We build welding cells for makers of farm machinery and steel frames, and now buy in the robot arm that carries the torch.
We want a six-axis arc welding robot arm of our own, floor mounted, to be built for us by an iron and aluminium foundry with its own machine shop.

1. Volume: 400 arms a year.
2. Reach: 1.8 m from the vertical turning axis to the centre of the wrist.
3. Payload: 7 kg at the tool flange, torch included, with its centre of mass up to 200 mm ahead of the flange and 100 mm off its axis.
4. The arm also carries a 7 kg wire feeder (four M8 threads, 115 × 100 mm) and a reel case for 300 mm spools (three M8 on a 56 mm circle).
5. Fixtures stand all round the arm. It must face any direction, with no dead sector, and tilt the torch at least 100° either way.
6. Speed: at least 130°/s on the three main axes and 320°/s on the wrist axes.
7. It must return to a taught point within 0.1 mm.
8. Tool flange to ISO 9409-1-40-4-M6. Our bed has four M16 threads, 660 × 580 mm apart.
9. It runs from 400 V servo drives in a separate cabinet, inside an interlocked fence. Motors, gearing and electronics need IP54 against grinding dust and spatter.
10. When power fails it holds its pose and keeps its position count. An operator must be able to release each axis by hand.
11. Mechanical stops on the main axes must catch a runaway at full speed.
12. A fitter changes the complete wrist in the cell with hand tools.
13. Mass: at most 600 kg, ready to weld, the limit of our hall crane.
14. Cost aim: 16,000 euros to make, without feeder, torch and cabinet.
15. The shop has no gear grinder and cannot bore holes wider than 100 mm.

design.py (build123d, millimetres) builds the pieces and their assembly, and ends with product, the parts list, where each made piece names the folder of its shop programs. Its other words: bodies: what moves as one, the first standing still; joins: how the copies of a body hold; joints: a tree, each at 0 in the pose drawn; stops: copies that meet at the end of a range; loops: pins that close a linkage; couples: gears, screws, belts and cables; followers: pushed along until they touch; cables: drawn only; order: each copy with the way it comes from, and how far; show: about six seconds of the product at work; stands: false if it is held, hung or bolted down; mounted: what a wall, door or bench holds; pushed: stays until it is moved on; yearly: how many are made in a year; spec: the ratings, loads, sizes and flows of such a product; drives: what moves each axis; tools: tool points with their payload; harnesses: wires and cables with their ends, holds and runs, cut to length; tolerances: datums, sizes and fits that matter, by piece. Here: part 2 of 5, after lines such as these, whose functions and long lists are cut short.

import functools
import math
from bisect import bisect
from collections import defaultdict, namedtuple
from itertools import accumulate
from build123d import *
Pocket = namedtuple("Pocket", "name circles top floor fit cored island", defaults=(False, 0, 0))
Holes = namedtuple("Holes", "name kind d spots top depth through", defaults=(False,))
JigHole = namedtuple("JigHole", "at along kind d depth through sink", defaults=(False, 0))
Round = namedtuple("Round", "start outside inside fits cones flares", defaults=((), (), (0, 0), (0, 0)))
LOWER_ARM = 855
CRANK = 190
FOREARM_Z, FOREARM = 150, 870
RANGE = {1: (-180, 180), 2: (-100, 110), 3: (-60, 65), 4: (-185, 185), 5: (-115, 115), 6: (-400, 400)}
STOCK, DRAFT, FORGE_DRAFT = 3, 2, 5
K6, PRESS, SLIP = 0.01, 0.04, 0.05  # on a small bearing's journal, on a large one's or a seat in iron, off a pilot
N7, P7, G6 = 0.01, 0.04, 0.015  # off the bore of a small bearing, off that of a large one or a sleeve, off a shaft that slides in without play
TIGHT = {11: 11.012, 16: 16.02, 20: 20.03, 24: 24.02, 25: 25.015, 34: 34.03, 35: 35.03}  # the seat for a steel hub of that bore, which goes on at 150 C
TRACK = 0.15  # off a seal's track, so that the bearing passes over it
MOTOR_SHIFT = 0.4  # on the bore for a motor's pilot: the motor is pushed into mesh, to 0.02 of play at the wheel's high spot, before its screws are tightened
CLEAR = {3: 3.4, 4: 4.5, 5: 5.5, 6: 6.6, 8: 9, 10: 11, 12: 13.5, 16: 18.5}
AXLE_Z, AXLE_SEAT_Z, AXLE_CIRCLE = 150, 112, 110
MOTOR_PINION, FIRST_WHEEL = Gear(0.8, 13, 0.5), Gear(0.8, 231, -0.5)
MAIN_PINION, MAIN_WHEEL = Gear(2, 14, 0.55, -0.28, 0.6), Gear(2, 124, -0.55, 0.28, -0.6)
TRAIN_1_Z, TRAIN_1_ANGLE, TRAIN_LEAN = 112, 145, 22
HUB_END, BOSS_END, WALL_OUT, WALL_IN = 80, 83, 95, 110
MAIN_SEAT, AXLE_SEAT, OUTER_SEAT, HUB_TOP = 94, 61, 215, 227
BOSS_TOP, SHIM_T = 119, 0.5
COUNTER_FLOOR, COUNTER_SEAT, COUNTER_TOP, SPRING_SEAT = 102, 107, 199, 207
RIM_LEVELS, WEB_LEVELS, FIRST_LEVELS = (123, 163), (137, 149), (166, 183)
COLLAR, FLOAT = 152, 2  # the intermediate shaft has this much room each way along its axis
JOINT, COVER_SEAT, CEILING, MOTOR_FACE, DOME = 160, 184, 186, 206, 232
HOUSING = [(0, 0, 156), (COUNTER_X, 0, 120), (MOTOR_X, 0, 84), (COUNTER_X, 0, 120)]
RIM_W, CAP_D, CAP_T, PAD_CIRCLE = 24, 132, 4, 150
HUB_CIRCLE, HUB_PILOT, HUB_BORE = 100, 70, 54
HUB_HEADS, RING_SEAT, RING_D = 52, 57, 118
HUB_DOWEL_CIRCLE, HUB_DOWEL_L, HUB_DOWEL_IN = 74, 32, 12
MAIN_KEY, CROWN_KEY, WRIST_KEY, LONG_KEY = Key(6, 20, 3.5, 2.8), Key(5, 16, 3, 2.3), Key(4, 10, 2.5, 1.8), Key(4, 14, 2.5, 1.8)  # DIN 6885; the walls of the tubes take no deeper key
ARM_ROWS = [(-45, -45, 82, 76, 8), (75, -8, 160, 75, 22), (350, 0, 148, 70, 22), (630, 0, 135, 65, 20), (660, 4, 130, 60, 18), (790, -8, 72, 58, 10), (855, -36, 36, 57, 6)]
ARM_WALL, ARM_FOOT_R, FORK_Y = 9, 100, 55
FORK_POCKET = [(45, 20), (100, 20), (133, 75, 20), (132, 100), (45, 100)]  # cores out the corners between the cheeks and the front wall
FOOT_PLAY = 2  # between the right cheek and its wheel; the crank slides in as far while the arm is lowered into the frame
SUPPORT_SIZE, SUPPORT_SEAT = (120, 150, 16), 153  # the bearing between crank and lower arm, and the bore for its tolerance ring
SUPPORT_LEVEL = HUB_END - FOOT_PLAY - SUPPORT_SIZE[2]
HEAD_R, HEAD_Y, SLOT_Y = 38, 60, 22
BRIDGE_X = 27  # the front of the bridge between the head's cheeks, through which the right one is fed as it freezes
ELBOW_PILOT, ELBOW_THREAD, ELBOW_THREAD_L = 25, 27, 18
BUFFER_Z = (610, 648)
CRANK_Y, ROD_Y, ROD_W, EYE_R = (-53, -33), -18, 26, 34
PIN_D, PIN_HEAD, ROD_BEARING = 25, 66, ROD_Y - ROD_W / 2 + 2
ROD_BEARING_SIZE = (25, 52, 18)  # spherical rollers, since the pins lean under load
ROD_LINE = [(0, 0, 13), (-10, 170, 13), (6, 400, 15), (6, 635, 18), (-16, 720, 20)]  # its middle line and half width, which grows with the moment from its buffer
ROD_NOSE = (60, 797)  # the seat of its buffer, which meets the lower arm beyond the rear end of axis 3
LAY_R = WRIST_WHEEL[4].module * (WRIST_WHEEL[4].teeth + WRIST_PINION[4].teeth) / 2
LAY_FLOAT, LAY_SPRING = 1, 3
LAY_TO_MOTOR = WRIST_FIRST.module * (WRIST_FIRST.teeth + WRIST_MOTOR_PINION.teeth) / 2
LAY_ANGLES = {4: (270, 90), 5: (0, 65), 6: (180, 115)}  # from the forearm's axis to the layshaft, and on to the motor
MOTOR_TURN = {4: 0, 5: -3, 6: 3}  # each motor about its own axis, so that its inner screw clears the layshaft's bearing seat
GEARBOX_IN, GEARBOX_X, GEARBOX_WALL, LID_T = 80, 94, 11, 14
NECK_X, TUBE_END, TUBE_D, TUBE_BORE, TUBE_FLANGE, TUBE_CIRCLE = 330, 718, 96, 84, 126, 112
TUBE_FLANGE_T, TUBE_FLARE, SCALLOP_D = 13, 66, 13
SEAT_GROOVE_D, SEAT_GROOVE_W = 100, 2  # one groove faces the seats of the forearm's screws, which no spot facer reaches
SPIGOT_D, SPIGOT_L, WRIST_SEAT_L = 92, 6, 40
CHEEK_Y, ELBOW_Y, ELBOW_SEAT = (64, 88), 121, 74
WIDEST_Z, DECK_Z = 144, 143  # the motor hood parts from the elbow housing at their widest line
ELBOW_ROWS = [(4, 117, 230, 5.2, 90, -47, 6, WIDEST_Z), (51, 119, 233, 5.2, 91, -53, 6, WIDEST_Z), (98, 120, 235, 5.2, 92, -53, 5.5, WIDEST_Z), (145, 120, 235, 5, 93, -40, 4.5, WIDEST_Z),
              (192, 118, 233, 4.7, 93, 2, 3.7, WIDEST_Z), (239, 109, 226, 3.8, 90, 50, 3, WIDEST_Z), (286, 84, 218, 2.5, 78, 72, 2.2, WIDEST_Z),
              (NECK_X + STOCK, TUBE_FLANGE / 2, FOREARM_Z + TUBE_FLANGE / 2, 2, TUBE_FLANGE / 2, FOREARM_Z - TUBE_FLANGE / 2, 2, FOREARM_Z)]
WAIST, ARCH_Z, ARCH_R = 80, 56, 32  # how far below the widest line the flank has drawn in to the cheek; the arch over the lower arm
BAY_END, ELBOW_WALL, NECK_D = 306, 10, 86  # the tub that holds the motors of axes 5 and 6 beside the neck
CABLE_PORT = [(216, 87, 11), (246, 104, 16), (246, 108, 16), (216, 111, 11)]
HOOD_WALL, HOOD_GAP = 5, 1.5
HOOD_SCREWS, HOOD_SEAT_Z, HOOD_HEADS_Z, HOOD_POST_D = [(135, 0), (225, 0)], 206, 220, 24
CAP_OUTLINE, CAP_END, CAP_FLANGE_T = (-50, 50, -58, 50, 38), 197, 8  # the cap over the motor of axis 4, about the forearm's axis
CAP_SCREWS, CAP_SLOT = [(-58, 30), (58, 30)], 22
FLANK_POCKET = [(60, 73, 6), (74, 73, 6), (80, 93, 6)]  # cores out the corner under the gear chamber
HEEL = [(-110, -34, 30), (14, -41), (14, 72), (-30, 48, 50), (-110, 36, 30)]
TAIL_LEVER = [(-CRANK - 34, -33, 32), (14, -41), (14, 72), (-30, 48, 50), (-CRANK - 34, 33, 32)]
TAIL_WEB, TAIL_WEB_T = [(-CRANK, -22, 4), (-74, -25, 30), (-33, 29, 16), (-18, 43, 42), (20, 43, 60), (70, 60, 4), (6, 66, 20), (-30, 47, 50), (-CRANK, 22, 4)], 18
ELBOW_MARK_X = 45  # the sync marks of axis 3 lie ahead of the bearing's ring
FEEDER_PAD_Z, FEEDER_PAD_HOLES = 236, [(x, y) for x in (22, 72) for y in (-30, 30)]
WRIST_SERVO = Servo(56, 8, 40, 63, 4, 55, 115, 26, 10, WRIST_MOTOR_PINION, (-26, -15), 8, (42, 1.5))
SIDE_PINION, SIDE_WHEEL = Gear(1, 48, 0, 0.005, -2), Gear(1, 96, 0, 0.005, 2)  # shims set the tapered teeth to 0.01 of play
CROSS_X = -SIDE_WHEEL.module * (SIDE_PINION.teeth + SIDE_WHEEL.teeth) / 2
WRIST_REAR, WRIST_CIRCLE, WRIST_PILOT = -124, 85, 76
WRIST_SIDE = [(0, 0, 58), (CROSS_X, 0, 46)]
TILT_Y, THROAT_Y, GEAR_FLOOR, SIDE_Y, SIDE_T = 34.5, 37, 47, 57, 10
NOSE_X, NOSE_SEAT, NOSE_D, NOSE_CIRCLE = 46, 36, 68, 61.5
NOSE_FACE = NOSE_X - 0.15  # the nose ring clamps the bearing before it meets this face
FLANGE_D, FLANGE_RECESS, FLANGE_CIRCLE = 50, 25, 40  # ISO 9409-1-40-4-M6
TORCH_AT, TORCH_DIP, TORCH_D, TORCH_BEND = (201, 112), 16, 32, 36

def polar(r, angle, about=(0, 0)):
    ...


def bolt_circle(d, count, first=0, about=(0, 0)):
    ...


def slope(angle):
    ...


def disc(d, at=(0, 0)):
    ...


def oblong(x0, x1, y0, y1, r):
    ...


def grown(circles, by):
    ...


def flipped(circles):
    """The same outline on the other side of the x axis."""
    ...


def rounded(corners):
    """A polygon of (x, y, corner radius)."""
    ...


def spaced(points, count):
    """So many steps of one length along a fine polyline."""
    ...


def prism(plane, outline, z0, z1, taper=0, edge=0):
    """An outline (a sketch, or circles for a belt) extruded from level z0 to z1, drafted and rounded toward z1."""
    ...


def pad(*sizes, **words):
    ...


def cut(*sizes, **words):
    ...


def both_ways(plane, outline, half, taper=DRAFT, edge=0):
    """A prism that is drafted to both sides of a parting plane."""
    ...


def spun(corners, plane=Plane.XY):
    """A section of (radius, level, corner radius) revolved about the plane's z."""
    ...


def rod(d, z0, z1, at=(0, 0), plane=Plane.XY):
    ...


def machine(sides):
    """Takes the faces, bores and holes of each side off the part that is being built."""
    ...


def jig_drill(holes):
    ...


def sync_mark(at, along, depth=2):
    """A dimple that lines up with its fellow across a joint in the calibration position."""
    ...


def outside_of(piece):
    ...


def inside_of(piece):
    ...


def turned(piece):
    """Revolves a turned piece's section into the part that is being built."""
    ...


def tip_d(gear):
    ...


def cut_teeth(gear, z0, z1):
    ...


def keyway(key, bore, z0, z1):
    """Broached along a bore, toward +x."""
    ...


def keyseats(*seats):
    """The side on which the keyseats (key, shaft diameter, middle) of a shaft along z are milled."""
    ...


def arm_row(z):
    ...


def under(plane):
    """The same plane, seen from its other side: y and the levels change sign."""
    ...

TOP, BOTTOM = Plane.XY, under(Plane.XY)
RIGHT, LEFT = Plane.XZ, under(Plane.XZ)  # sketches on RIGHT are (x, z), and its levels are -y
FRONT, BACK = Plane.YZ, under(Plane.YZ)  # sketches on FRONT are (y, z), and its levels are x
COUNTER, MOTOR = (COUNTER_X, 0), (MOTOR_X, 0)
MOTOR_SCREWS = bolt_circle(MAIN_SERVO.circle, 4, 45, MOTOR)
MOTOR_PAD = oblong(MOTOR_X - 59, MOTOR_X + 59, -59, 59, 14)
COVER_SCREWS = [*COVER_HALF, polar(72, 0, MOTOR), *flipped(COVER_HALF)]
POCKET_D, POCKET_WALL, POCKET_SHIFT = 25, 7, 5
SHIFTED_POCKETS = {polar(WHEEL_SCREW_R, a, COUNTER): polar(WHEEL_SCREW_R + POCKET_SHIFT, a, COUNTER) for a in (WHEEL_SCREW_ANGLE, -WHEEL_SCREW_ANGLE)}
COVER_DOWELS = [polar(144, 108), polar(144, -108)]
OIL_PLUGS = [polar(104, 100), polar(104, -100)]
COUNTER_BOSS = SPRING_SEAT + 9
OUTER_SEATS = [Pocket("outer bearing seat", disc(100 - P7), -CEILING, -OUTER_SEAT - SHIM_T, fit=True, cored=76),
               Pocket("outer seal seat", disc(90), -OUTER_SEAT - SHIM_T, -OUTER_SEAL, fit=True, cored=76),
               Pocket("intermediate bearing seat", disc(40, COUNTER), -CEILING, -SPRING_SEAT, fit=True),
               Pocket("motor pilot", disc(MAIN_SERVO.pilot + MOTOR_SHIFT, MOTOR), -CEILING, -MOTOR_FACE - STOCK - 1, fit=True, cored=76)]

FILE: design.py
COVER_SIDES = {
    "inside": (BOTTOM, [
        Pocket("joint face", grown(HOUSING, 3), STOCK - JOINT, -JOINT, cored=250), *OUTER_SEATS,
        Holes("dowels", "ream", 8, COVER_DOWELS, -JOINT, 42, True)]),
    "outside": (TOP, [
        Pocket("hub face", disc(184), DOME + STOCK, DOME, cored=76),
        Pocket("cap seat", disc(CAP_D), DOME, DOME - CAP_T, fit=True, cored=76),
        Holes("equipment threads", "tap", 8, bolt_circle(PAD_CIRCLE, 3, 60), DOME, 14),
        Pocket("motor face", grown(MOTOR_PAD, 7), MOTOR_FACE + STOCK, MOTOR_FACE, cored=60),
        Holes("motor screws", "tap", 8, MOTOR_SCREWS, MOTOR_FACE, 13),
        Holes("screw pockets", "spot face", POCKET_D, [SHIFTED_POCKETS.get(p, p) for p in COVER_SCREWS], COVER_SEAT + 26, 26, True),
        Holes("screw holes", "drill", CLEAR[8], COVER_SCREWS, COVER_SEAT, COVER_SEAT - JOINT, True),
        Holes("oil plug seats", "spot face", 22, OIL_PLUGS, 234, 10, True),
        Holes("oil plugs", "tap", 12, OIL_PLUGS, 224, 26, True)]),
}


def cover_room():
    with BuildPart() as room:
        pad(TOP, grown(HOUSING, -RIM_W + 1), JOINT - STOCK - 1, CEILING, taper=DRAFT, edge=5)
        for p in COVER_SCREWS:
            if p not in SHIFTED_POCKETS:
                cut(TOP, disc(POCKET_D + 2 * POCKET_WALL, p), CEILING + 1, COVER_SEAT - POCKET_WALL, taper=DRAFT, edge=3)
        add(spun([(63, CEILING - 1), (113, CEILING - 1), (111, 204, 6), (65, 211, 6)]))
        pad(TOP, disc(82), CEILING - 1, DOME + 20, taper=DRAFT)
        pad(TOP, disc(86, MOTOR), CEILING - 1, MOTOR_FACE + 20, taper=DRAFT)
    return room.part


@functools.cache
def cover_casting():
    with BuildPart() as cover:
        pad(TOP, HOUSING, JOINT - STOCK, JOINT + 14, taper=DRAFT, edge=2)
        pad(TOP, grown(HOUSING, -3), JOINT + 12, MOTOR_FACE - 4, taper=12, edge=14)
        add(spun([(0, 195), (140, 195), (128, 214, 40), (84, DOME + STOCK), (0, DOME + STOCK)]))
        pad(TOP, disc(62, COUNTER), 195, COUNTER_BOSS, taper=15, edge=4)
        for side in (-1, 1):
            pad(TOP, [(118, side * 38, 6), (180, side * 38, 6)], 200, MOTOR_FACE - 0.5, taper=20, edge=2)
        pad(TOP, MOTOR_PAD, JOINT + 13, MOTOR_FACE + STOCK, taper=DRAFT)
        for p in OIL_PLUGS:
            pad(TOP, disc(34, p), 205, 226, taper=8, edge=2)
        add(cover_room(), mode=Mode.SUBTRACT)
    return cover.part


def make_gear_cover():
    with BuildPart() as cover:
        add(cover_casting())
        machine(COVER_SIDES)
    return cover.part


# ---------------------------------------------------------------- lower arm, crank and rod


def arm_section(z, rear, front, half, bevel, wall=0):
    """A box with a three-faced front, drafted from its middle."""
    rear, front, half, lean = rear + wall, front - wall, half - wall, slope(DRAFT)
    side = [(front - lean * half / 3, half / 3, 20), (front - bevel, half, 9 - wall / 2), (rear + lean * half, half, 12 - wall / 2)]
    return Plane.XY.offset(z) * rounded([(front, 0), *side, (rear, 0), *flipped(side)])


@functools.cache
def lower_arm_body():
    with BuildPart() as arm:
        loft([arm_section(*row) for row in ARM_ROWS], ruled=True)
        for face in (-HUB_END - STOCK, HUB_END - FOOT_PLAY + STOCK):
            pad(RIGHT, disc(2 * ARM_FOOT_R), 0, face, taper=DRAFT, edge=4)
        add(both_ways(RIGHT, disc(2 * HEAD_R + 2, (0, LOWER_ARM)), HEAD_Y + STOCK, edge=2))
    return arm.part


@functools.cache
def lower_arm_room():
    """The hollow, the fork's gap and the cable slot in the head."""
    with BuildPart() as room:
        loft([arm_section(*row, wall=ARM_WALL) for row in (arm_row(90), *ARM_ROWS[2:5], arm_row(770))], ruled=True)
        pad(FRONT, rounded([(-FORK_Y, -125), (FORK_Y, -125), (FORK_Y, 40, 30), (22, 112, 12), (-22, 112, 12), (-FORK_Y, 40, 30)]), 60, 185)
        pad(FRONT, rounded([(-FORK_Y, -125), (FORK_Y, -125), (FORK_Y, 150, 8), (-FORK_Y, 150, 8)]), -125, 60)
        add(both_ways(RIGHT, rounded(FORK_POCKET), FORK_Y, taper=0, edge=5))
        pad(RIGHT, rounded([(60, 705), (145, 705), (70, 915), (-65, 915), (-65, 805), (BRIDGE_X, 805, 10), (BRIDGE_X, 750)]), -SLOT_Y, SLOT_Y)
    return room.part


def elbow_face(height):
    return Pocket("elbow face", disc(84, (0, height)), HEAD_Y + STOCK, HEAD_Y)


HUB_DOWELS = bolt_circle(HUB_DOWEL_CIRCLE, 2, 15)
LOWER_ARM_SIDES = {
    "left": (LEFT, [
        Pocket("hub face", disc(2 * ARM_FOOT_R + 4), HUB_END + STOCK, HUB_END),
        Pocket("hub pilot", disc(HUB_BORE), HUB_END, FORK_Y - 1, fit=True),
        Holes("hub screws", "drill", CLEAR[10], bolt_circle(HUB_CIRCLE, 12), HUB_END, HUB_END - FORK_Y, True),
        Holes("hub dowels", "ream", 8, HUB_DOWELS, HUB_END, HUB_END - FORK_Y, True), elbow_face(-LOWER_ARM),
        Holes("both elbow pilots", "ream", ELBOW_PILOT, [(0, -LOWER_ARM)], HEAD_Y, 2 * HEAD_Y + STOCK, True)]),
    "right": (RIGHT, [
        Pocket("bearing face", disc(2 * ARM_FOOT_R + 4), HUB_END - FOOT_PLAY + STOCK, HUB_END - FOOT_PLAY, cored=130),
        Pocket("support bearing seat", disc(SUPPORT_SEAT), HUB_END - FOOT_PLAY, SUPPORT_LEVEL - FOOT_PLAY, fit=True, cored=130),
        Pocket("ring seat", disc(RING_D + 1), 1 - FORK_Y, -RING_SEAT, cored=50), elbow_face(LOWER_ARM)]),
}
ARM_CLAMPS = (165, 740)  # at the mouths of the fork and of the slot in the head
BUFFER_SCREW = (92, 621)
CHEEK_HOLES = [(114, 68), (104, 50), (90, 8), (89, -12)]
LOWER_ARM_JIG = [*[JigHole((arm_row(z)[1] - 0.5, 0, z), (1, 0, 0), "tap", 6, ARM_WALL + 2, True) for z in ARM_CLAMPS],
                 *[JigHole((BUFFER_SCREW[0], side * 66, BUFFER_SCREW[1]), (0, -side, 0), "tap", 6, ARM_WALL + 2, True) for side in (-1, 1)],
                 *[JigHole((x, side * (HUB_END + STOCK), z), (0, -side, 0), "drill", CLEAR[6], 44, True) for side in (-1, 1) for x, z in CHEEK_HOLES],
                 sync_mark((20, 75, ARM_FOOT_R + 8), (0, -1, 0)), sync_mark((ELBOW_MARK_X, -58.5, LOWER_ARM - 58), (0, 1, 0))]
ELBOW_THREAD_JIG = [JigHole((0, side * HEAD_Y, LOWER_ARM), (0, -side, 0), "tap", ELBOW_THREAD, ELBOW_THREAD_L) for side in (-1, 1)]


@functools.cache
def lower_arm_casting():
    with BuildPart() as arm:
        add(lower_arm_body())
        add(lower_arm_room(), mode=Mode.SUBTRACT)
        cut(RIGHT, disc(142), HUB_END + STOCK + 1, FORK_Y - 1, taper=DRAFT)
    return arm.part


def make_lower_arm():
    with BuildPart() as arm:
        add(lower_arm_casting())
        machine(LOWER_ARM_SIDES)
        jig_drill(LOWER_ARM_JIG + ELBOW_THREAD_JIG)
    return arm.part


BUFFER_Y, BUFFER_HOLE, BUFFER_GRIP = 73, 9, 7.75


def make_arm_buffer():
    """Wraps the front of the lower arm and catches the upper arm beyond the end of axis 3."""
    side = [(158, 26, 8), (134, BUFFER_Y, 8), (80, BUFFER_Y, 2)]
    with BuildPart() as buffer:
        pad(TOP, rounded([*side, *flipped(side)]), *BUFFER_Z)
        cut(RIGHT, rounded([(160, BUFFER_Z[0] + 12), (170, BUFFER_Z[1] + 1), (142, BUFFER_Z[1] + 1)]), -80, 80)
        extrude(arm_section(*arm_row(BUFFER_Z[0])), amount=BUFFER_Z[1] - BUFFER_Z[0], dir=(0, 0, 1), mode=Mode.SUBTRACT)
        cut(RIGHT, disc(BUFFER_HOLE, BUFFER_SCREW), -80, 80)
    return buffer.part


def pin_screw(top):
    """For the screw that draws a rod pin into its seat from behind."""
    return [Holes("pin screw seat", "spot face", 15, [(-CRANK, 0)], top, top - PIN_HEAD, True), Holes("pin screw", "drill", CLEAR[8], [(-CRANK, 0)], PIN_HEAD, PIN_HEAD + CRANK_Y[0], True)]


PIN_SEAT = [Pocket("pin boss", disc(60, (-CRANK, 0)), CRANK_Y[1] + STOCK, CRANK_Y[1]), Holes("pin seat", "ream", PIN_D, [(-CRANK, 0)], CRANK_Y[1], CRANK_Y[1] - CRANK_Y[0] + 1)]
CRANK_SIDES = {
    "hub": (RIGHT, [
        Pocket("hub face", disc(134), HUB_END + STOCK, HUB_END, cored=50),
        Pocket("bearing journal", disc(164), HUB_END, SUPPORT_LEVEL, fit=True, island=SUPPORT_SIZE[0] + 2 * K6),
        Holes("hub screws", "drill", CLEAR[10], bolt_circle(HUB_CIRCLE, 12), HUB_END, HUB_END - HUB_HEADS, True),
        Holes("hub dowels", "ream", 8, HUB_DOWELS, HUB_END, HUB_END + CRANK_Y[1], True), *pin_screw(PIN_HEAD + 2)]),
    "pin": (LEFT, [*PIN_SEAT, Holes("hub screw seats", "spot face", 18, bolt_circle(HUB_CIRCLE, 12), CRANK_Y[1], HUB_HEADS + CRANK_Y[1], True)]),
}


@functools.cache
def crank_casting():
    with BuildPart() as crank:
        pad(RIGHT, [(-CRANK, 0, 27), (0, 0, 67)], -CRANK_Y[1] + 2, -CRANK_Y[0], taper=DRAFT, edge=1)
        pad(RIGHT, disc(130), -CRANK_Y[0] - 1, HUB_END + STOCK, taper=DRAFT)
        pad(RIGHT, disc(46, (-CRANK, 0)), -CRANK_Y[1] + 2, -CRANK_Y[1] - STOCK, taper=10)
        pad(RIGHT, disc(46, (-CRANK, 0)), -CRANK_Y[0] - 1, PIN_HEAD + 2, taper=10, edge=2)
        cut(RIGHT, disc(60), HUB_END + STOCK + 1, -CRANK_Y[1], taper=3)
    return crank.part


def make_crank():
    with BuildPart() as crank:
        add(crank_casting())
        machine(CRANK_SIDES)
    return crank.part


ROD_EYES = [(0, 0), (0, LOWER_ARM)]
ROD_JIG = [JigHole((0, -ROD_W / 2, z), (0, 1, 0), "drill", 6, ROD_W, True) for z in (42, LOWER_ARM - 62)]  # for the fixture's screws
# The shoulders lie behind the bearings, so the pins' nuts hold the rod captive
ROD_SIDES = {"eyes": (LEFT, [*[Pocket("bearing seat", flipped(disc(ROD_BEARING_SIZE[1] - N7, p)), ROD_W / 2, ROD_BEARING - ROD_Y, fit=True, cored=42) for p in ROD_EYES],
                             Pocket("buffer seat", [(ROD_NOSE[0] + 11, way * 24 - ROD_NOSE[1], 11) for way in (-1, 1)], ROD_W / 2, -ROD_W / 2)])}
ROD_NOSE_JIG = [JigHole((ROD_NOSE[0], 0, ROD_NOSE[1]), (-1, 0, 0), "tap", 8, 16)]


@functools.cache
def rod_casting():
    front = [(x + half, z, 150 * bool(z)) for x, z, half in ROD_LINE]
    rear = [(x - half, z, 150 * bool(z)) for x, z, half in ROD_LINE[::-1]]
    head = [(ROD_NOSE[0] + STOCK, ROD_NOSE[1] - 22, 12), (ROD_NOSE[0] + STOCK, ROD_NOSE[1] + 20, 10), (26, 850), (-30, 850)]
    with BuildPart() as tie:
        add(both_ways(RIGHT, rounded([*front[:-1], (*front[-1][:2], 25), *head, *rear]), ROD_W / 2 - 0.5, taper=4, edge=3))
        for p in ROD_EYES:
            add(both_ways(RIGHT, disc(2 * EYE_R, p), ROD_W / 2, taper=4, edge=2))
            for side in (-1, 1):
                cut(RIGHT, disc(46, p), side * ROD_W / 2, 0, taper=4)
    return tie.part


def make_tie_rod():
    with BuildPart() as tie:
        add(rod_casting())
        machine(ROD_SIDES)
        jig_drill(ROD_JIG + ROD_NOSE_JIG)
    return tie.part


# ---------------------------------------------------------------- upper arm

ALONG = Plane((0, 0, FOREARM_Z), (0, 1, 0), (1, 0, 0))  # on the forearm's axis: sketches are (y, height), levels are x
LAY = {axis: polar(LAY_R, a) for axis, (a, _) in LAY_ANGLES.items()}
WRIST_MOTOR = {axis: polar(LAY_TO_MOTOR, b, LAY[axis]) for axis, (_, b) in LAY_ANGLES.items()}
GEARBOX = [(*LAY[4], 51), (*LAY[5], 53), (*WRIST_MOTOR[5], 40), (*WRIST_MOTOR[6], 40), (*LAY[6], 53)]
LID_HALF = [polar(45.5, -60, LAY[4]), polar(47.5, -30, LAY[5]), polar(34.5, 20, WRIST_MOTOR[5]), (48, WRIST_MOTOR[5][1] + 34.5)]
LID_SCREWS = [(side * y, z) for y, z in LID_HALF for side in (-1, 1)]
LID_DOWELS = [(side * y, z) for y, z in [polar(34.5, 60, WRIST_MOTOR[5])] for side in (-1, 1)]
TUBE_SCREWS = bolt_circle(TUBE_CIRCLE, 8)
TAIL_CLAMP = (-86, 10)
LEVER_RISE = (TAIL_LEVER[-2][1] - TAIL_LEVER[-1][1]) / (TAIL_LEVER[-2][0] - TAIL_LEVER[-1][0])
LOOP_CLAMP_X = -170  # on the top of the tail lever
LOOP_CLAMP = Plane((LOOP_CLAMP_X, -CHEEK_Y[0] - 7, TAIL_LEVER[-1][1] + LEVER_RISE * (LOOP_CLAMP_X - TAIL_LEVER[-1][0])), (1, -0.5, LEVER_RISE), (-LEVER_RISE, 0, 1))
SIDE_CLAMPS, SIDE_CABLES = [(30, 108), (170, 108)], (84, 102)  # x and y of the pads; heights of the power and the resolver cable


def wrist_motor_screws(axis):
    return bolt_circle(WRIST_SERVO.circle, 4, 45 + MOTOR_TURN[axis], WRIST_MOTOR[axis])


DRIVER_HOLES = [min(wrist_motor_screws(axis), key=lambda p: math.hypot(*p)) for axis in (5, 6)]  # a long hexagon bit reaches each motor's inner screw through the flanges
ELBOW_BORES = [Pocket("elbow boss", disc(96), ELBOW_Y + STOCK, ELBOW_Y, cored=36),
               Pocket("cap seat", disc(62), ELBOW_Y, ELBOW_SEAT + 15, fit=True, cored=36),
               Pocket("elbow bearing seat", disc(55 - N7), ELBOW_SEAT + 15, ELBOW_SEAT, fit=True, cored=36),
               Pocket("seal seat", disc(47), ELBOW_SEAT, CHEEK_Y[0] - 1, fit=True, cored=36)]
ELBOW_SIDES = {
    "rear": (under(ALONG), [
        Pocket("cover face", flipped(grown(GEARBOX, 1)), STOCK, 0, cored=70),
        Pocket("roll shaft bearing seat", disc(47), -GEARBOX_IN, -GEARBOX_IN - 7 - LAY_FLOAT, fit=True, cored=38),
        *[Pocket("layshaft bearing seat", flipped(disc(26, p)), -GEARBOX_IN, -GEARBOX_IN - 8 - LAY_FLOAT, fit=True) for p in LAY.values()],
        *[Pocket("motor pilot", flipped(disc(WRIST_SERVO.pilot + MOTOR_SHIFT, WRIST_MOTOR[a])), -GEARBOX_IN, -GEARBOX_X - STOCK - 1, fit=True) for a in (5, 6)],
        Holes("cover screws", "tap", 5, flipped(LID_SCREWS), 0, 13),
        Holes("dowels", "ream", 4, flipped(LID_DOWELS), 0, 7)]),
    "front": (ALONG, [
        Pocket("forearm face", disc(TUBE_FLANGE + 10), NECK_X + STOCK, NECK_X, cored=64),
        Pocket("forearm pilot", disc(SPIGOT_D), NECK_X, NECK_X - SPIGOT_L - 1, fit=True, cored=64),
        Holes("forearm screws", "tap", 6, TUBE_SCREWS, NECK_X, 14),
        Holes("driver holes", "drill", 6, DRIVER_HOLES, NECK_X, NECK_X - BAY_END, True)]),
    "right": (RIGHT, [*ELBOW_BORES, Pocket("motor face", oblong(GEARBOX_X, GEARBOX_X + 24, 146, 248, 11), 121, 43.5), *pin_screw(CHEEK_Y[1])]),
    "left": (LEFT, [*ELBOW_BORES, Pocket("motor face", oblong(GEARBOX_X, GEARBOX_X + 24, -248, -146, 11), 121, 43.5), *PIN_SEAT]),
    "top": (TOP, [
        Pocket("equipment pad", oblong(-5, 100, -60, 60, 26), FEEDER_PAD_Z + STOCK + 2, FEEDER_PAD_Z),
        *[Pocket("hood seat", disc(36, p), HOOD_SEAT_Z + STOCK, HOOD_SEAT_Z) for p in HOOD_SCREWS],
        Holes("hood screws", "tap", 6, HOOD_SCREWS, HOOD_SEAT_Z, 14),
        Holes("equipment threads", "tap", 8, FEEDER_PAD_HOLES, FEEDER_PAD_Z, 13)]),
}
BAY_DRAINS = [(x, y) for x in (125, 195) for y in (-52, 52)]
CHEEK_HOLE = (120, 10)  # for the fixture's screws
CHEEK_JIG = [*[JigHole((x, side * y, z), (0, -side, 0), "tap", 6, 8) for side in (-1, 1) for x, y in SIDE_CLAMPS for z in SIDE_CABLES],
             *[JigHole((x, side * (CHEEK_Y[1] + 2), z), (0, -side, 0), "tap", 6, CHEEK_Y[1] + 2 - CHEEK_Y[0], True) for side, (x, z) in ((-1, CHEEK_HOLE), (1, TAIL_CLAMP), (1, CHEEK_HOLE))],
             JigHole((TAIL_CLAMP[0], -CHEEK_Y[1] - 2, TAIL_CLAMP[1]), (0, 1, 0), "drill", CLEAR[6], CHEEK_Y[1] + 2 - CHEEK_Y[0] + TAIL_WEB_T, True),
             JigHole(LOOP_CLAMP.origin, -LOOP_CLAMP.z_dir, "tap", 6, 8),
             *[JigHole((*p, ARCH_Z + ELBOW_WALL), (0, 0, -1), "drill", 8, 22, True) for p in BAY_DRAINS], sync_mark((ELBOW_MARK_X, -CHEEK_Y[0] - 6, -46), (0, 0, 1), 4)]
GEARBOX_PLUGS = [(-89, -2), (89, -2), (26, 56), (22, -69)]  # level, fill and drain
ELBOW_JIG = [*[JigHole((GEARBOX_X, y, FOREARM_Z + z), (-1, 0, 0), "tap", 4, 9.5) for axis in (5, 6) for y, z in wrist_motor_screws(axis)],
             *[JigHole((GEARBOX_X, y, FOREARM_Z + z), (-1, 0, 0), "tap", 8, GEARBOX_X - GEARBOX_IN, True) for y, z in GEARBOX_PLUGS[:2]],
             *[JigHole((GEARBOX_IN, y, FOREARM_Z + z), (1, 0, 0), "tap", 8, GEARBOX_X - GEARBOX_IN, True) for y, z in GEARBOX_PLUGS[2:]]]


def elbow_section(x, half, top, crown, cheek, bottom, keel, mid):
    """A drafted crown over a belly whose flanks draw in to the cheeks."""
    lean, edges = slope(DRAFT) * (FOREARM_Z - mid) / (FOREARM_Z - WIDEST_Z), []
    for high, power, count in ((top - mid, crown, 16), (bottom - mid, keel, 24)):
        fine = []
        for k in range(401):
            across, rise = polar(1, 180 * k / 400)
            z = high * abs(rise) ** (2 / power) * (0 < k < 400)
            wide = half - lean * z if high > 0 else cheek + (half - cheek) * (1 + math.cos(math.pi * min(-z / WAIST, 1))) / 2
            fine.append(Vector(x, math.copysign(wide * abs(across) ** (2 / power), across), mid + z))
        points = spaced(fine, count)
        ways = [Vector(0, -lean * max(high, 0), way * high).normalized() * (points[1] - points[0]).length for way in (1, -1)]
        edges.append(Edge.make_spline(points, ways, parameters=list(range(count + 1)), scale=False))
    return Wire(edges)

@functools.cache
def elbow_skin(wall=0):
    """The body of housing and hood, or with a wall the room inside them. Sections between the rows keep the loft from bulging."""
    rates = [[v - u for u, v in zip(a, b)] for a, b in zip(ELBOW_ROWS, ELBOW_ROWS[1:])]
    into_tube = [rates[-1][0], *(rate / 2 for rate in rates[-1][1:])]
    slopes = [rates[0], *([2 * p * q / (p + q) if p * q > 0 else 0 for p, q in zip(a, b)] for a, b in zip(rates, rates[1:])), into_tube]
    sections = []
    for step in range(3 * len(rates) + 1):
        k = min(step // 3, len(rates) - 1)
        t, ends = step / 3 - k, list(zip(ELBOW_ROWS[k], rates[k], slopes[k], slopes[k + 1]))
        row = [a + t * t * (3 - 2 * t) * d + t * (1 - t) ** 2 * p + t * t * (t - 1) * q for a, d, p, q in ends]
        rate = [6 * t * (1 - t) * d + (1 - t) * (1 - 3 * t) * p + t * (3 * t - 2) * q for _, d, p, q in ends]
        sections.append(elbow_section(*(size + inward * wall * math.hypot(1, change / rate[0]) for size, change, inward in zip(row, rate, (0, -1, -1, 0, -1, 1, 0, 0)))))
    return Solid.make_loft(sections)


def above(z, rear, front, r=0):
    """All that lies over a height, between two stations of the upper arm."""
    return prism(RIGHT, rounded([(rear, z, r), (front, z), (front, 300), (rear, 300)]), -150, 150)


@functools.cache
def elbow_room():
    """Gear chamber and neck bore."""
    with BuildPart() as room:
        pad(ALONG, grown(GEARBOX, -GEARBOX_WALL), -STOCK - 1, GEARBOX_IN, edge=2)
        add(spun([(0, GEARBOX_IN - 1), (21, GEARBOX_IN - 1), (21, GEARBOX_X + 2), (34, GEARBOX_X + 12, 5), (34, BAY_END - 4, 10), (39, BAY_END + 8, 10), (39, NECK_X + STOCK + 1), (0, NECK_X + STOCK + 1)], ALONG))
    return room.part


@functools.cache
def elbow_casting():
    arch = rounded([(-CHEEK_Y[0], -80), (CHEEK_Y[0], -80), (CHEEK_Y[0], ARCH_Z, ARCH_R), (-CHEEK_Y[0], ARCH_Z, ARCH_R)])
    boss = [(0, CHEEK_Y[0]), (45, CHEEK_Y[0]), (45, CHEEK_Y[1] + 4, 20), (39, ELBOW_Y + STOCK, 3), (0, ELBOW_Y + STOCK)]
    keel = prism(RIGHT, oblong(0, NECK_X, 0, FOREARM_Z, 1), -ELBOW_WALL / 2, ELBOW_WALL / 2)
    tub = (elbow_skin(ELBOW_WALL) & above(ARCH_Z + ELBOW_WALL, GEARBOX_X, BAY_END, 4)) - keel
    with BuildPart() as housing:
        add(elbow_skin())
        cut(FRONT, arch, 0, NECK_X)
        fillet([e for e in housing.edges().filter_by(GeomType.BSPLINE) if e.center().Z < ARCH_Z + 1 and e.center().X > GEARBOX_X], 5)
        add(above(DECK_Z, GEARBOX_X, BAY_END), mode=Mode.SUBTRACT)
        add(tub, mode=Mode.SUBTRACT)
        pad(ALONG, GEARBOX, -STOCK, GEARBOX_X)
        for (y, z), pocket in ((WRIST_MOTOR[5], FLANK_POCKET), (WRIST_MOTOR[6], [(-y, z, r) for y, z, r in FLANK_POCKET[::-1]])):
            half = WRIST_SERVO.flange / 2
            pad(ALONG, oblong(y - half, y + half, z - half, z + half, 5), GEARBOX_X - 1, GEARBOX_X + STOCK)
            cut(FRONT, pocket, GEARBOX_X + 5, 20, taper=1)
        add(rod(NECK_D, GEARBOX_X - 2, BAY_END + 2, plane=ALONG))
        pad(TOP, oblong(8, 86, -46, 46, 10), 220, FEEDER_PAD_Z + STOCK, taper=5)
        for p in HOOD_SCREWS:
            pad(TOP, disc(32, p), 186, HOOD_SEAT_Z + STOCK, taper=4)
        for side, plane, tail in ((1, RIGHT, TAIL_LEVER), (-1, LEFT, HEEL)):
            pad(RIGHT, rounded(tail), side * CHEEK_Y[0], side * CHEEK_Y[1], edge=12)
            add(spun(boss, plane))
            for x, y in SIDE_CLAMPS:
                pad(RIGHT, [(x, z, 12) for z in SIDE_CABLES], side * (y - 17), side * y, taper=10, edge=2)
            cut(RIGHT, CABLE_PORT, side * 48, side * 130)
            cut(RIGHT, disc(42), side * (ELBOW_Y + STOCK + 1), side * (CHEEK_Y[0] - 1), taper=DRAFT)
        pad(RIGHT, disc(54, (-CRANK, 0)), CHEEK_Y[0] + 1, -CRANK_Y[1] - STOCK, taper=6)
        pad(RIGHT, rounded(TAIL_WEB), CHEEK_Y[0] + 1, CHEEK_Y[0] - TAIL_WEB_T, taper=DRAFT, edge=2)
        add(elbow_room(), mode=Mode.SUBTRACT)
    return housing.part


def make_elbow_housing():
    with BuildPart() as housing:
        add(elbow_casting())
        machine(ELBOW_SIDES)
        jig_drill(CHEEK_JIG + ELBOW_JIG)
    return housing.part


HOOD_SIDES = {"top": (TOP, [Holes("screw holes", "drill", CLEAR[6], HOOD_SCREWS, HOOD_HEADS_Z + 2, HOOD_HEADS_Z + 2 - HOOD_SEAT_Z, True),
                            Holes("screw seats", "spot face", 12, HOOD_SCREWS, HOOD_HEADS_Z + 2, 2, True)])}


def hood_span():
    """The room over the tub that the hood takes up, drafted at both ends."""
    rear, front = GEARBOX_X + HOOD_GAP, BAY_END - HOOD_GAP
    return prism(TOP, rounded([(rear, -150), (front, -150), (front, 150), (rear, 150)]), DECK_Z + HOOD_GAP, 250, taper=1.2)


def hood_posts():
    return [prism(TOP, disc(HOOD_POST_D, p), top, HOOD_SEAT_Z, taper=3) for p, top in zip(HOOD_SCREWS, (232, 226))]


def hood_wells():
    return [prism(TOP, disc(16, p), 240, HOOD_HEADS_Z + 2, taper=4) for p in HOOD_SCREWS]


@functools.cache
def hood_casting():
    with BuildPart() as hood:
        add(elbow_skin())
        add(hood_span(), mode=Mode.INTERSECT)
        add(elbow_skin(HOOD_WALL), mode=Mode.SUBTRACT)
        add(hood_posts())
        add(hood_wells(), mode=Mode.SUBTRACT)
    return hood.part


def make_motor_hood():
    """The hump over the motors of axes 5 and 6 and their plugs. It stands on two posts, clear of the housing all round."""
    with BuildPart() as hood:
        add(hood_casting())
        machine(HOOD_SIDES)
    return hood.part


CAP_SHELL = oblong(*CAP_OUTLINE)
CAP_FLANGE = [*grown(CAP_SHELL[:2], 2), (*CAP_SCREWS[1], 11), *grown(CAP_SHELL[2:], 2), (*CAP_SCREWS[0], 11)]
CAP_HEADS, CAP_SEAT_D = -LID_T - CAP_FLANGE_T, 12
CAP_SEAT_CUT = oblong(CAP_HEADS - 14, CAP_HEADS, FOREARM_Z + CAP_SCREWS[1][1] - 14, FOREARM_Z + CAP_SCREWS[1][1] + 14, 6)
CAP_SIDES = {"mouth": (ALONG, [Pocket("flange face", grown(CAP_FLANGE, 3), STOCK - LID_T, -LID_T, cored=70),
                               Holes("screw holes", "drill", CLEAR[5], CAP_SCREWS, -LID_T, CAP_FLANGE_T + 2, True)]),
             **{side: (plane, [Pocket("screw seat", outline, CAP_SCREWS[1][0] + CAP_SEAT_D / 2 + 1, CAP_SCREWS[1][0] - CAP_SEAT_D / 2 - 1)])
                for side, plane, outline in (("right", RIGHT, CAP_SEAT_CUT), ("left", LEFT, flipped(CAP_SEAT_CUT)))}}


def cap_body():
    with BuildPart() as body:
        pad(ALONG, CAP_SHELL, STOCK - LID_T, -CAP_END, taper=1.5, edge=28)
        pad(ALONG, CAP_FLANGE, STOCK - LID_T, CAP_HEADS + 1, taper=DRAFT, edge=1)
        for p in CAP_SCREWS:
            pad(ALONG, disc(CAP_SEAT_D, p), CAP_HEADS + 2, CAP_HEADS - 2, taper=DRAFT)
    return body.part


def cap_room():
    """The hollow, and the slot below by which the cap slides over the cables."""
    with BuildPart() as room:
        pad(ALONG, grown(CAP_SHELL, -HOOD_WALL), STOCK - LID_T, HOOD_WALL - CAP_END, taper=1.5, edge=28 - HOOD_WALL)
        pad(TOP, oblong(12 - CAP_END, 10, -CAP_SLOT, CAP_SLOT, 8), 80, 122)
    return room.part


@functools.cache
def cap_casting():
    return cap_body() - cap_room()


def make_motor_cap():
    with BuildPart() as cap:
        add(cap_casting())
        machine(CAP_SIDES)
    return cap.part


LID_SIDES = {
    "inside": (ALONG, [
        Pocket("joint face", grown(GEARBOX, 3), STOCK, 0),
        *[Pocket("layshaft bearing seat", disc(26, p), 0, -8 - LAY_SPRING, fit=True) for p in LAY.values()],
        Holes("pinion hole", "drill", 14, [WRIST_MOTOR[4]], 0, LID_T),
        Holes("screw holes", "drill", CLEAR[5], LID_SCREWS, 0, LID_T),
        Holes("dowels", "ream", 4, LID_DOWELS, 0, LID_T + 2, True)]),
    "outside": (under(ALONG), [
        Pocket("seat of motor and cap", flipped(grown(CAP_FLANGE, 0.8)), LID_T + 2, LID_T),
        Pocket("motor pilot", flipped(disc(WRIST_SERVO.pilot + MOTOR_SHIFT, WRIST_MOTOR[4])), LID_T, LID_T - 3.5, fit=True),
        Holes("motor screws", "tap", 4, flipped(wrist_motor_screws(4)), LID_T, 10),
        Holes("cap screws", "tap", 5, flipped(CAP_SCREWS), LID_T, 9.5),
        Holes("screw seats", "spot face", 14, flipped(LID_SCREWS), LID_T + 2, 7, True)]),
}


@functools.cache
def lid_casting():
    return prism(ALONG, GEARBOX, STOCK, -LID_T - 2, taper=DRAFT, edge=4)


def make_elbow_cover():
    with BuildPart() as lid:
        add(lid_casting())
        machine(LID_SIDES)
    return lid.part


ROLL_SCREW_X = -163  # from the wrist centre
ROLL_SCREWS = [Vector(0, *p) for p in bolt_circle(2, 6, 30)]
FOREARM_SIDES = {
    "rear": (under(ALONG), [
        Pocket("spigot end", disc(TUBE_D + 10), SPIGOT_L + STOCK - NECK_X, SPIGOT_L - NECK_X, cored=76),
        Pocket("spigot and flange face", disc(TUBE_FLANGE + 10), SPIGOT_L - NECK_X, -NECK_X, fit=True, island=SPIGOT_D - SLIP),
        Holes("screw holes", "drill", CLEAR[6], TUBE_SCREWS, -NECK_X, 14, True),
        Holes("driver holes", "drill", 6, flipped(DRIVER_HOLES), -NECK_X, TUBE_FLANGE_T + SEAT_GROOVE_W, True)]),
    "front": (ALONG, [
        Pocket("end face", disc(TUBE_D + 10), TUBE_END + STOCK, TUBE_END, cored=76),
        Pocket("wrist seat", disc(TUBE_BORE), TUBE_END, TUBE_END - WRIST_SEAT_L, fit=True, cored=76)]),
}
FOREARM_JIG = [JigHole(Vector(FOREARM + ROLL_SCREW_X, 0, FOREARM_Z) + way * TUBE_D / 2, -way, "drill", CLEAR[5], 7, True, 11.2) for way in ROLL_SCREWS]


def forearm_body():
    """Its root flares to carry on the line of the elbow housing."""
    r, rear = TUBE_D / 2, NECK_X - SPIGOT_L - STOCK
    return spun([(0, rear), (r + 1, rear), (r + 1, NECK_X - STOCK), (TUBE_FLANGE / 2, NECK_X - STOCK), (TUBE_FLANGE / 2, NECK_X + 6, 40), (r, NECK_X + TUBE_FLARE, 200),
                 (r, TUBE_END + STOCK), (0, TUBE_END + STOCK)], ALONG)


def forearm_scallops():
    """The pockets in the flare for the heads of the screws, and for the mouths of the driver holes."""
    spots = [*[(p, SCALLOP_D) for p in TUBE_SCREWS], *[(p, 8.5) for p in DRIVER_HOLES]]
    return [prism(ALONG, [(out * y, out * z, d / 2) for out in (1, 1.25)], NECK_X + TUBE_FLANGE_T + SEAT_GROOVE_W - 0.5, NECK_X + TUBE_FLARE + 12) for (y, z), d in spots]


def forearm_room(beyond=1):
    r, rear, front = TUBE_BORE / 2, NECK_X - SPIGOT_L - STOCK - beyond, TUBE_END + STOCK + beyond
    return spun([(0, rear - 2), (r - STOCK, rear), (r - STOCK, NECK_X + 20), (r + 0.5, NECK_X + 50), (r + 0.5, TUBE_END - 39), (r - STOCK, TUBE_END - 34), (r - STOCK, front), (0, front + 2)], ALONG)


def make_forearm():
    with BuildPart() as tube:
        add(forearm_body())
        add([forearm_room(), *forearm_scallops()], mode=Mode.SUBTRACT)
        machine(FOREARM_SIDES)
        heads = NECK_X + TUBE_FLANGE_T
        machine({"groove": (ALONG, [Pocket("screw seats", disc(TUBE_FLANGE + 10), heads + SEAT_GROOVE_W, heads, island=SEAT_GROOVE_D)])})
        jig_drill(FOREARM_JIG)
    return tube.part


# ---------------------------------------------------------------- wrist castings

SIDE_AXES = [(0, 0), (CROSS_X, 0)]
SIDE_HALF = [polar(54, 25), polar(54, 80), (-44, 46), polar(41, 135, (CROSS_X, 0))]
SIDE_SCREWS = SIDE_HALF + flipped(SIDE_HALF)
SIDE_DOWELS = [(CROSS_X + 6, 37), (CROSS_X + 6, -37)]
# The wrist comes off its hub by four screws, which a driver reaches through the throat, past the tilt housing. Its drives part at the mitre gears.
WRIST_SCREWS = [polar(WRIST_CIRCLE / 2, a + b) for a in (90, 270) for b in (-22, 22)]
WRIST_HEADS, WRIST_DOWEL = WRIST_REAR + 43, [(WRIST_CIRCLE / 2, 0)]
BEVEL_ROOM = oblong(-32.5, 32.5, -26.5, 26.5, 15)
VENT_X = -104


def wrist_side(*seats):
    """For the wheel and the pinion: the bearing's outside and width, and the level down to which the shaft and its mitre gear need room."""
    features = [Pocket("cover face", grown(WRIST_SIDE, 4), SIDE_Y + STOCK, SIDE_Y)]
    for p, room, (outside, wide, floor) in zip(SIDE_AXES, (tip_d(SIDE_WHEEL) + 2, tip_d(SIDE_PINION) + 10), seats):
        features += [Pocket("gear room", disc(room, p), SIDE_Y, GEAR_FLOOR), Pocket("bearing seat", disc(outside, p), GEAR_FLOOR, GEAR_FLOOR - wide, fit=True),
                     Pocket("shaft hole", disc(outside - 4, p), GEAR_FLOOR - wide, floor)]
    return [*features, Holes("cover screws", "tap", 3, SIDE_SCREWS, SIDE_Y, 7), Holes("dowels", "ream", 4, SIDE_DOWELS, SIDE_Y, 8)]


def throat():
    """The gap in which the tilt housing swings, as a sketch of (x, z)."""
    rear = -(NOSE_D / 2 + 2) / math.sin(math.radians(RANGE[5][1]))
    reach = 70 * slope(RANGE[5][1] - 90)
    return rounded([(70, -70), (70, 70), (rear - reach, 70), (rear, 0, 10), (rear - reach, -70)])


WRIST_BODY_SIDES = {
    "left": (LEFT, wrist_side((42, 7, TILT_Y), (55, 9, 16))), "right": (RIGHT, wrist_side((42, 8, TILT_Y), (42, 8, 8))),
    "rear": (BACK, [
        Pocket("hub face", disc(TUBE_D + 8), STOCK - WRIST_REAR, -WRIST_REAR),
        Pocket("hub pilot", disc(WRIST_PILOT), -WRIST_REAR, -WRIST_REAR - 4, fit=True),
        Pocket("bevel gear room", BEVEL_ROOM, -WRIST_REAR - 4, 66),
        Holes("hub screws", "drill", CLEAR[5], WRIST_SCREWS, -WRIST_REAR, WRIST_HEADS - WRIST_REAR, True),
        Holes("hub dowel", "ream", 4, WRIST_DOWEL, -WRIST_REAR, 7)]),
    "throat": (FRONT, [Holes("hub screw seats", "spot face", 9.5, WRIST_SCREWS, WRIST_HEADS + 27, 27, True)]),
}
WRIST_BODY_JIG = [JigHole((VENT_X, 0, TUBE_D / 2), (0, 0, -1), "tap", 8, 23, True), sync_mark((WRIST_SIDE[0][2] + 0.5, THROAT_Y + 4, 0), (-1, 0, 0))]


def wrist_hull():
    with BuildPart() as hull:
        add(both_ways(RIGHT, grown(WRIST_SIDE, 1.5), SIDE_Y + STOCK, taper=1.5))
        add(spun([(0, WRIST_REAR - STOCK), (TUBE_D / 2, WRIST_REAR - STOCK), (TUBE_D / 2, -95, 50), (44, -66), (0, -66)], FRONT))
    return hull.part


def wrist_room():
    return spun([(0, WRIST_REAR - 42), (24, WRIST_REAR - 40), (23, -60, 6), (0, -60)], FRONT)


@functools.cache
def wrist_casting():
    with BuildPart() as body:
        add(wrist_hull())
        add(wrist_room(), mode=Mode.SUBTRACT)
        add(both_ways(RIGHT, throat(), THROAT_Y, taper=0, edge=6), mode=Mode.SUBTRACT)
    return body.part


def make_wrist_body():
    with BuildPart() as body:
        add(wrist_casting())
        machine(WRIST_BODY_SIDES)
        jig_drill(WRIST_BODY_JIG)
    return body.part


WRIST_COVER_SIDES = {
    "inside": (BOTTOM, [
        Pocket("joint face", grown(WRIST_SIDE, 3), STOCK, 0),
        *[Pocket("bearing seat", disc(28, p), 0, -7 - SHIM_T, fit=True) for p in SIDE_AXES],
        Holes("screw holes", "drill", CLEAR[3], SIDE_SCREWS, 0, SIDE_T, True),
        Holes("dowels", "ream", 4, SIDE_DOWELS, 0, SIDE_T, True)]),
    "outside": (TOP, [Holes("screw seats", "spot face", 6, SIDE_SCREWS, SIDE_T, 3.5, True)]),
}


@functools.cache
def wrist_cover_casting():
    return prism(TOP, WRIST_SIDE, -STOCK, SIDE_T, taper=DRAFT, edge=3)


def make_wrist_cover():
    with BuildPart() as cover:
        add(wrist_cover_casting())
        machine(WRIST_COVER_SIDES)
    return cover.part


NOSE_SCREWS = bolt_circle(NOSE_CIRCLE, 6, 30)
TILT_SIDES = {
    "right": (RIGHT, [
        Pocket("side", oblong(-45, 60, -45, 45, 26), TILT_Y + STOCK, TILT_Y),
        Pocket("bearing seat", disc(42), TILT_Y, TILT_Y - 8.5, fit=True),
        Pocket("gear room", disc(35), TILT_Y - 8.5, -10)]),
    "left": (LEFT, [
        Pocket("side", oblong(-45, 60, -45, 45, 26), TILT_Y + STOCK, TILT_Y),
        Pocket("trunnion seat", disc(25), TILT_Y, 9, fit=True)]),
    "nose": (FRONT, [
        Pocket("nose face", disc(NOSE_D + 10), NOSE_X + STOCK, NOSE_FACE),
        Pocket("flange bearing seat", disc(55), NOSE_FACE, NOSE_SEAT, fit=True),
        Pocket("gear room", disc(48), NOSE_SEAT, 8),
        Holes("nose ring screws", "tap", 3, NOSE_SCREWS, NOSE_FACE, 7)]),
}
FILL_X = 24
TILT_JIG = [JigHole((FILL_X, 0, NOSE_D / 2), (0, 0, -1), "tap", 8, 12, True)]


@functools.cache
def tilt_casting():
    with BuildPart() as tilt:
        add(both_ways(RIGHT, disc(NOSE_D + 1), TILT_Y + STOCK))
        pad(FRONT, disc(NOSE_D), 0, NOSE_FACE + STOCK)
    return tilt.part


def make_tilt_housing():
    with BuildPart() as tilt:
        add(tilt_casting())
        machine(TILT_SIDES)
        jig_drill(TILT_JIG)
        with Locations((0, 9, 0)):
            Box(WRIST_KEY.width, TILT_Y, 12.5 + WRIST_KEY.in_hub, align=(Align.CENTER, Align.MIN, Align.MIN), mode=Mode.SUBTRACT)
    return tilt.part


# The torch holder, from the face of the tool flange
TORCH = Plane((TORCH_AT[0], 0, TORCH_AT[1]), (0, 1, 0), (1, 0, -slope(TORCH_DIP)))
FLANGE_SCREWS = bolt_circle(FLANGE_CIRCLE, 4, 45)
FLANGE_DOWEL = [polar(FLANGE_CIRCLE / 2, 90)]
HOLDER_D, HOLDER_T = 63, 12
HOLDER_SIDES = {
    "flange": (BACK, [
        Pocket("pilot end", disc(70), 3 + STOCK, 3),
        Pocket("pilot and face", disc(70), 3, 0, fit=True, island=FLANGE_RECESS - SLIP),
        Holes("screw holes", "drill", CLEAR[6], FLANGE_SCREWS, 0, HOLDER_T, True),
        Holes("dowel", "ream", 6, flipped(FLANGE_DOWEL), 0, 7)]),
    "clamp": (TORCH, [Pocket("torch seat", disc(TORCH_D), 26, -27, fit=True)]),
}
HOLDER_JIG = [JigHole(TORCH.from_local_coords((0, 25, z)), -TORCH.y_dir, "tap", 6, 10, True) for z in (-13, 13)]


@functools.cache
def holder_casting():
    blade = [(6, -30), (22, -30, 15), (218, 52, 18), (220, 98), (186, 104), (178, 68, 18), (52, 18, 40), (6, 30)]
    with BuildPart() as holder:
        add(both_ways(RIGHT, rounded(blade), 8, taper=4, edge=2))
        pad(FRONT, disc(HOLDER_D), -3 - STOCK, HOLDER_T)
        pad(TORCH, disc(50), -26, 26)
    return holder.part


def make_torch_holder():
    with BuildPart() as holder:
        add(holder_casting())
        machine(HOLDER_SIDES)
        jig_drill(HOLDER_JIG)
    return holder.part


# ---------------------------------------------------------------- gears and shafts of axes 1 to 3

RIM_BORE, SHAFT_D, OUTER_JOURNAL, SCREW_COLLAR = 220, 80, 70 + PRESS, 124
# The cones in front of the seal tracks follow DIN 3760
FINAL_WHEEL = Round(HUB_END, [(120 - TRACK, MAIN_SEAT), (120 + PRESS, MAIN_SEAT + 29), (136, WEB_LEVELS[0])], [(HUB_BORE, HUB_TOP)], (120 - TRACK, 120 + PRESS), cones=(6, 0))
AXLE_WHEEL = Round(AXLE_Z - TRAIN_1_Z, [(140 - TRACK, AXLE_SEAT), (140 + PRESS, AXLE_SEAT + 32), (156, WEB_LEVELS[0])], [(HUB_BORE, HUB_TOP)], (140 - TRACK, 140 + PRESS), cones=(7.5, 0))
AXLE_PILOT = Round(AXLE_WHEEL.start - 4, [(HUB_PILOT - SLIP, AXLE_WHEEL.start)], AXLE_WHEEL.inside, (HUB_PILOT - SLIP,))
OUTER_HUB = Round(COLLAR, [(SHAFT_D, OUTER_SEAT - 20), (OUTER_JOURNAL, OUTER_SEAT), (70 - TRACK, HUB_TOP)], fits=(OUTER_JOURNAL, 70 - TRACK), cones=(0, 4.5))
CABLE_LINER = Round(AXLE_SEAT_Z - TRAIN_1_Z - 14, [(HUB_BORE + 2 * PRESS, HUB_TOP), (62, HUB_TOP + 5)], [(44, HUB_TOP + 5)], flares=(7, 7))
FINAL_WHEEL_SIDES = {"hub": (BOTTOM, [Holes("hub screws", "tap", 10, bolt_circle(HUB_CIRCLE, 12), -HUB_END, 20), Holes("hub dowels", "ream", 8, flipped(HUB_DOWELS), -HUB_END, HUB_DOWEL_IN)])}
AXLE_WHEEL_SIDES = {"hub": (BOTTOM, [Holes("axle screws", "tap", 12, bolt_circle(AXLE_CIRCLE, 12), TRAIN_1_Z - AXLE_Z, 20)])}


def forged_web(wheel, proud=0):
    """The as-forged faces between hub and rim: the lower from the hub outward, the upper from the rim inward."""
    lean, r, shoulder, collar = slope(FORGE_DRAFT + 2), RIM_BORE / 2, wheel.outside[-2][1], wheel.outside[-1][0] / 2
    (low, high), (rim_low, rim_high) = WEB_LEVELS, RIM_LEVELS
    lower = [(collar, shoulder), (collar + (low - shoulder) * lean, low, 3), (r, low, 6), (r + (low - rim_low + proud) * lean, rim_low - proud)]
    upper = [(r + (rim_high + proud - high) * lean, rim_high + proud), (r, high, 6), (SCREW_COLLAR / 2 + COLLAR - high, high, 4), (SCREW_COLLAR / 2 - proud, COLLAR + proud)]
    return lower, upper


def hub_corners(*rounds):
    """The outside of a final wheel's hub, from its pilot, if it has one, to the shoulder of its bearing."""
    *pilots, wheel = rounds
    return [*[p for pilot in pilots for p in (*outside_of(pilot)[:2], (pilot.outside[0][0] / 2, wheel.start))], *outside_of(wheel)[:-4]]


def main_wheel(sides, *rounds):
    """A final wheel, forged in one with its hollow axle."""
    lower, upper = forged_web(rounds[-1])
    tip = tip_d(MAIN_WHEEL) / 2
    outside = [*hub_corners(*rounds), *lower, (tip, RIM_LEVELS[0]), (tip, RIM_LEVELS[1]), *upper, (SHAFT_D / 2, COLLAR), *outside_of(OUTER_HUB)[2:]]
    with BuildPart() as gear:
        revolve(Plane.XZ * rounded(outside + inside_of(rounds[0])[::-1]), Axis.Z)
        machine(sides)
        cut_teeth(MAIN_WHEEL, *RIM_LEVELS)
    return gear.part


def make_final_wheel():
    return main_wheel(FINAL_WHEEL_SIDES, FINAL_WHEEL)


def make_axle_wheel():
    return main_wheel(AXLE_WHEEL_SIDES, AXLE_PILOT, AXLE_WHEEL)


PINION_LEVELS = (RIM_LEVELS[0] - FLOAT, RIM_LEVELS[1] + FLOAT)
PINION_END, FIRST_TOP = PINION_LEVELS[1], COUNTER_TOP - 12
COUNTER_KEY = (MAIN_KEY, 20, (PINION_END + FIRST_TOP) / 2)
COUNTER_SHAFT = Round(COUNTER_SEAT - FLOAT, [(17 + K6, PINION_LEVELS[0]), (tip_d(MAIN_PINION), PINION_END), (TIGHT[20], FIRST_TOP), (17 + K6, COUNTER_TOP)], fits=(17 + K6, TIGHT[20]))
COUNTER_WHEEL = Round(PINION_END, [(36, FIRST_LEVELS[0]), (tip_d(FIRST_WHEEL), FIRST_LEVELS[1]), (30, FIRST_TOP)], [(20, FIRST_TOP)], (20,))
COUNTER_WHEEL_JIG = [JigHole((*p, FIRST_LEVELS[1]), (0, 0, -1), "drill", 40, FIRST_LEVELS[1] - FIRST_LEVELS[0], True) for p in bolt_circle(106, 6, 30)]


def geared_shaft(piece, gear, levels, seat):
    with BuildPart() as shaft:
        turned(piece)
        machine(keyseats(seat))
        cut_teeth(gear, *levels)
    return shaft.part


def keyed_wheel(piece, gear, levels, key=WRIST_KEY, jig=()):
    with BuildPart() as wheel:
        turned(piece)
        keyway(key, min(d for d, _ in piece.inside), piece.start, piece.inside[-1][1])
        jig_drill(jig)
        cut_teeth(gear, *levels)
    return wheel.part


def turned_piece(piece, sides=None, jig=()):
    with BuildPart() as part:
        turned(piece)
        machine(sides or {})
        jig_drill(jig)
    return part.part


def make_cable_liner():
    return turned_piece(CABLE_LINER)


def make_intermediate_shaft():
    return geared_shaft(COUNTER_SHAFT, MAIN_PINION, PINION_LEVELS, COUNTER_KEY)


def make_intermediate_wheel():
    return keyed_wheel(COUNTER_WHEEL, FIRST_WHEEL, FIRST_LEVELS, MAIN_KEY, COUNTER_WHEEL_JIG)


# ---------------------------------------------------------------- caps and pivots

HUB_CAP = Round(DOME - CAP_T, [(CAP_D + 2 * PRESS, DOME)])
HUB_RING = Round(HUB_HEADS, [(RING_D, RING_SEAT), (HUB_BORE - 2 * SLIP, HUB_END + 6)], [(40, HUB_END + 6)])  # centres the lower arm on its wheel
HUB_RING_JIG = [JigHole((*p, HUB_HEADS), (0, 0, 1), "drill", CLEAR[10], RING_SEAT - HUB_HEADS, True) for p in bolt_circle(HUB_CIRCLE, 12)]
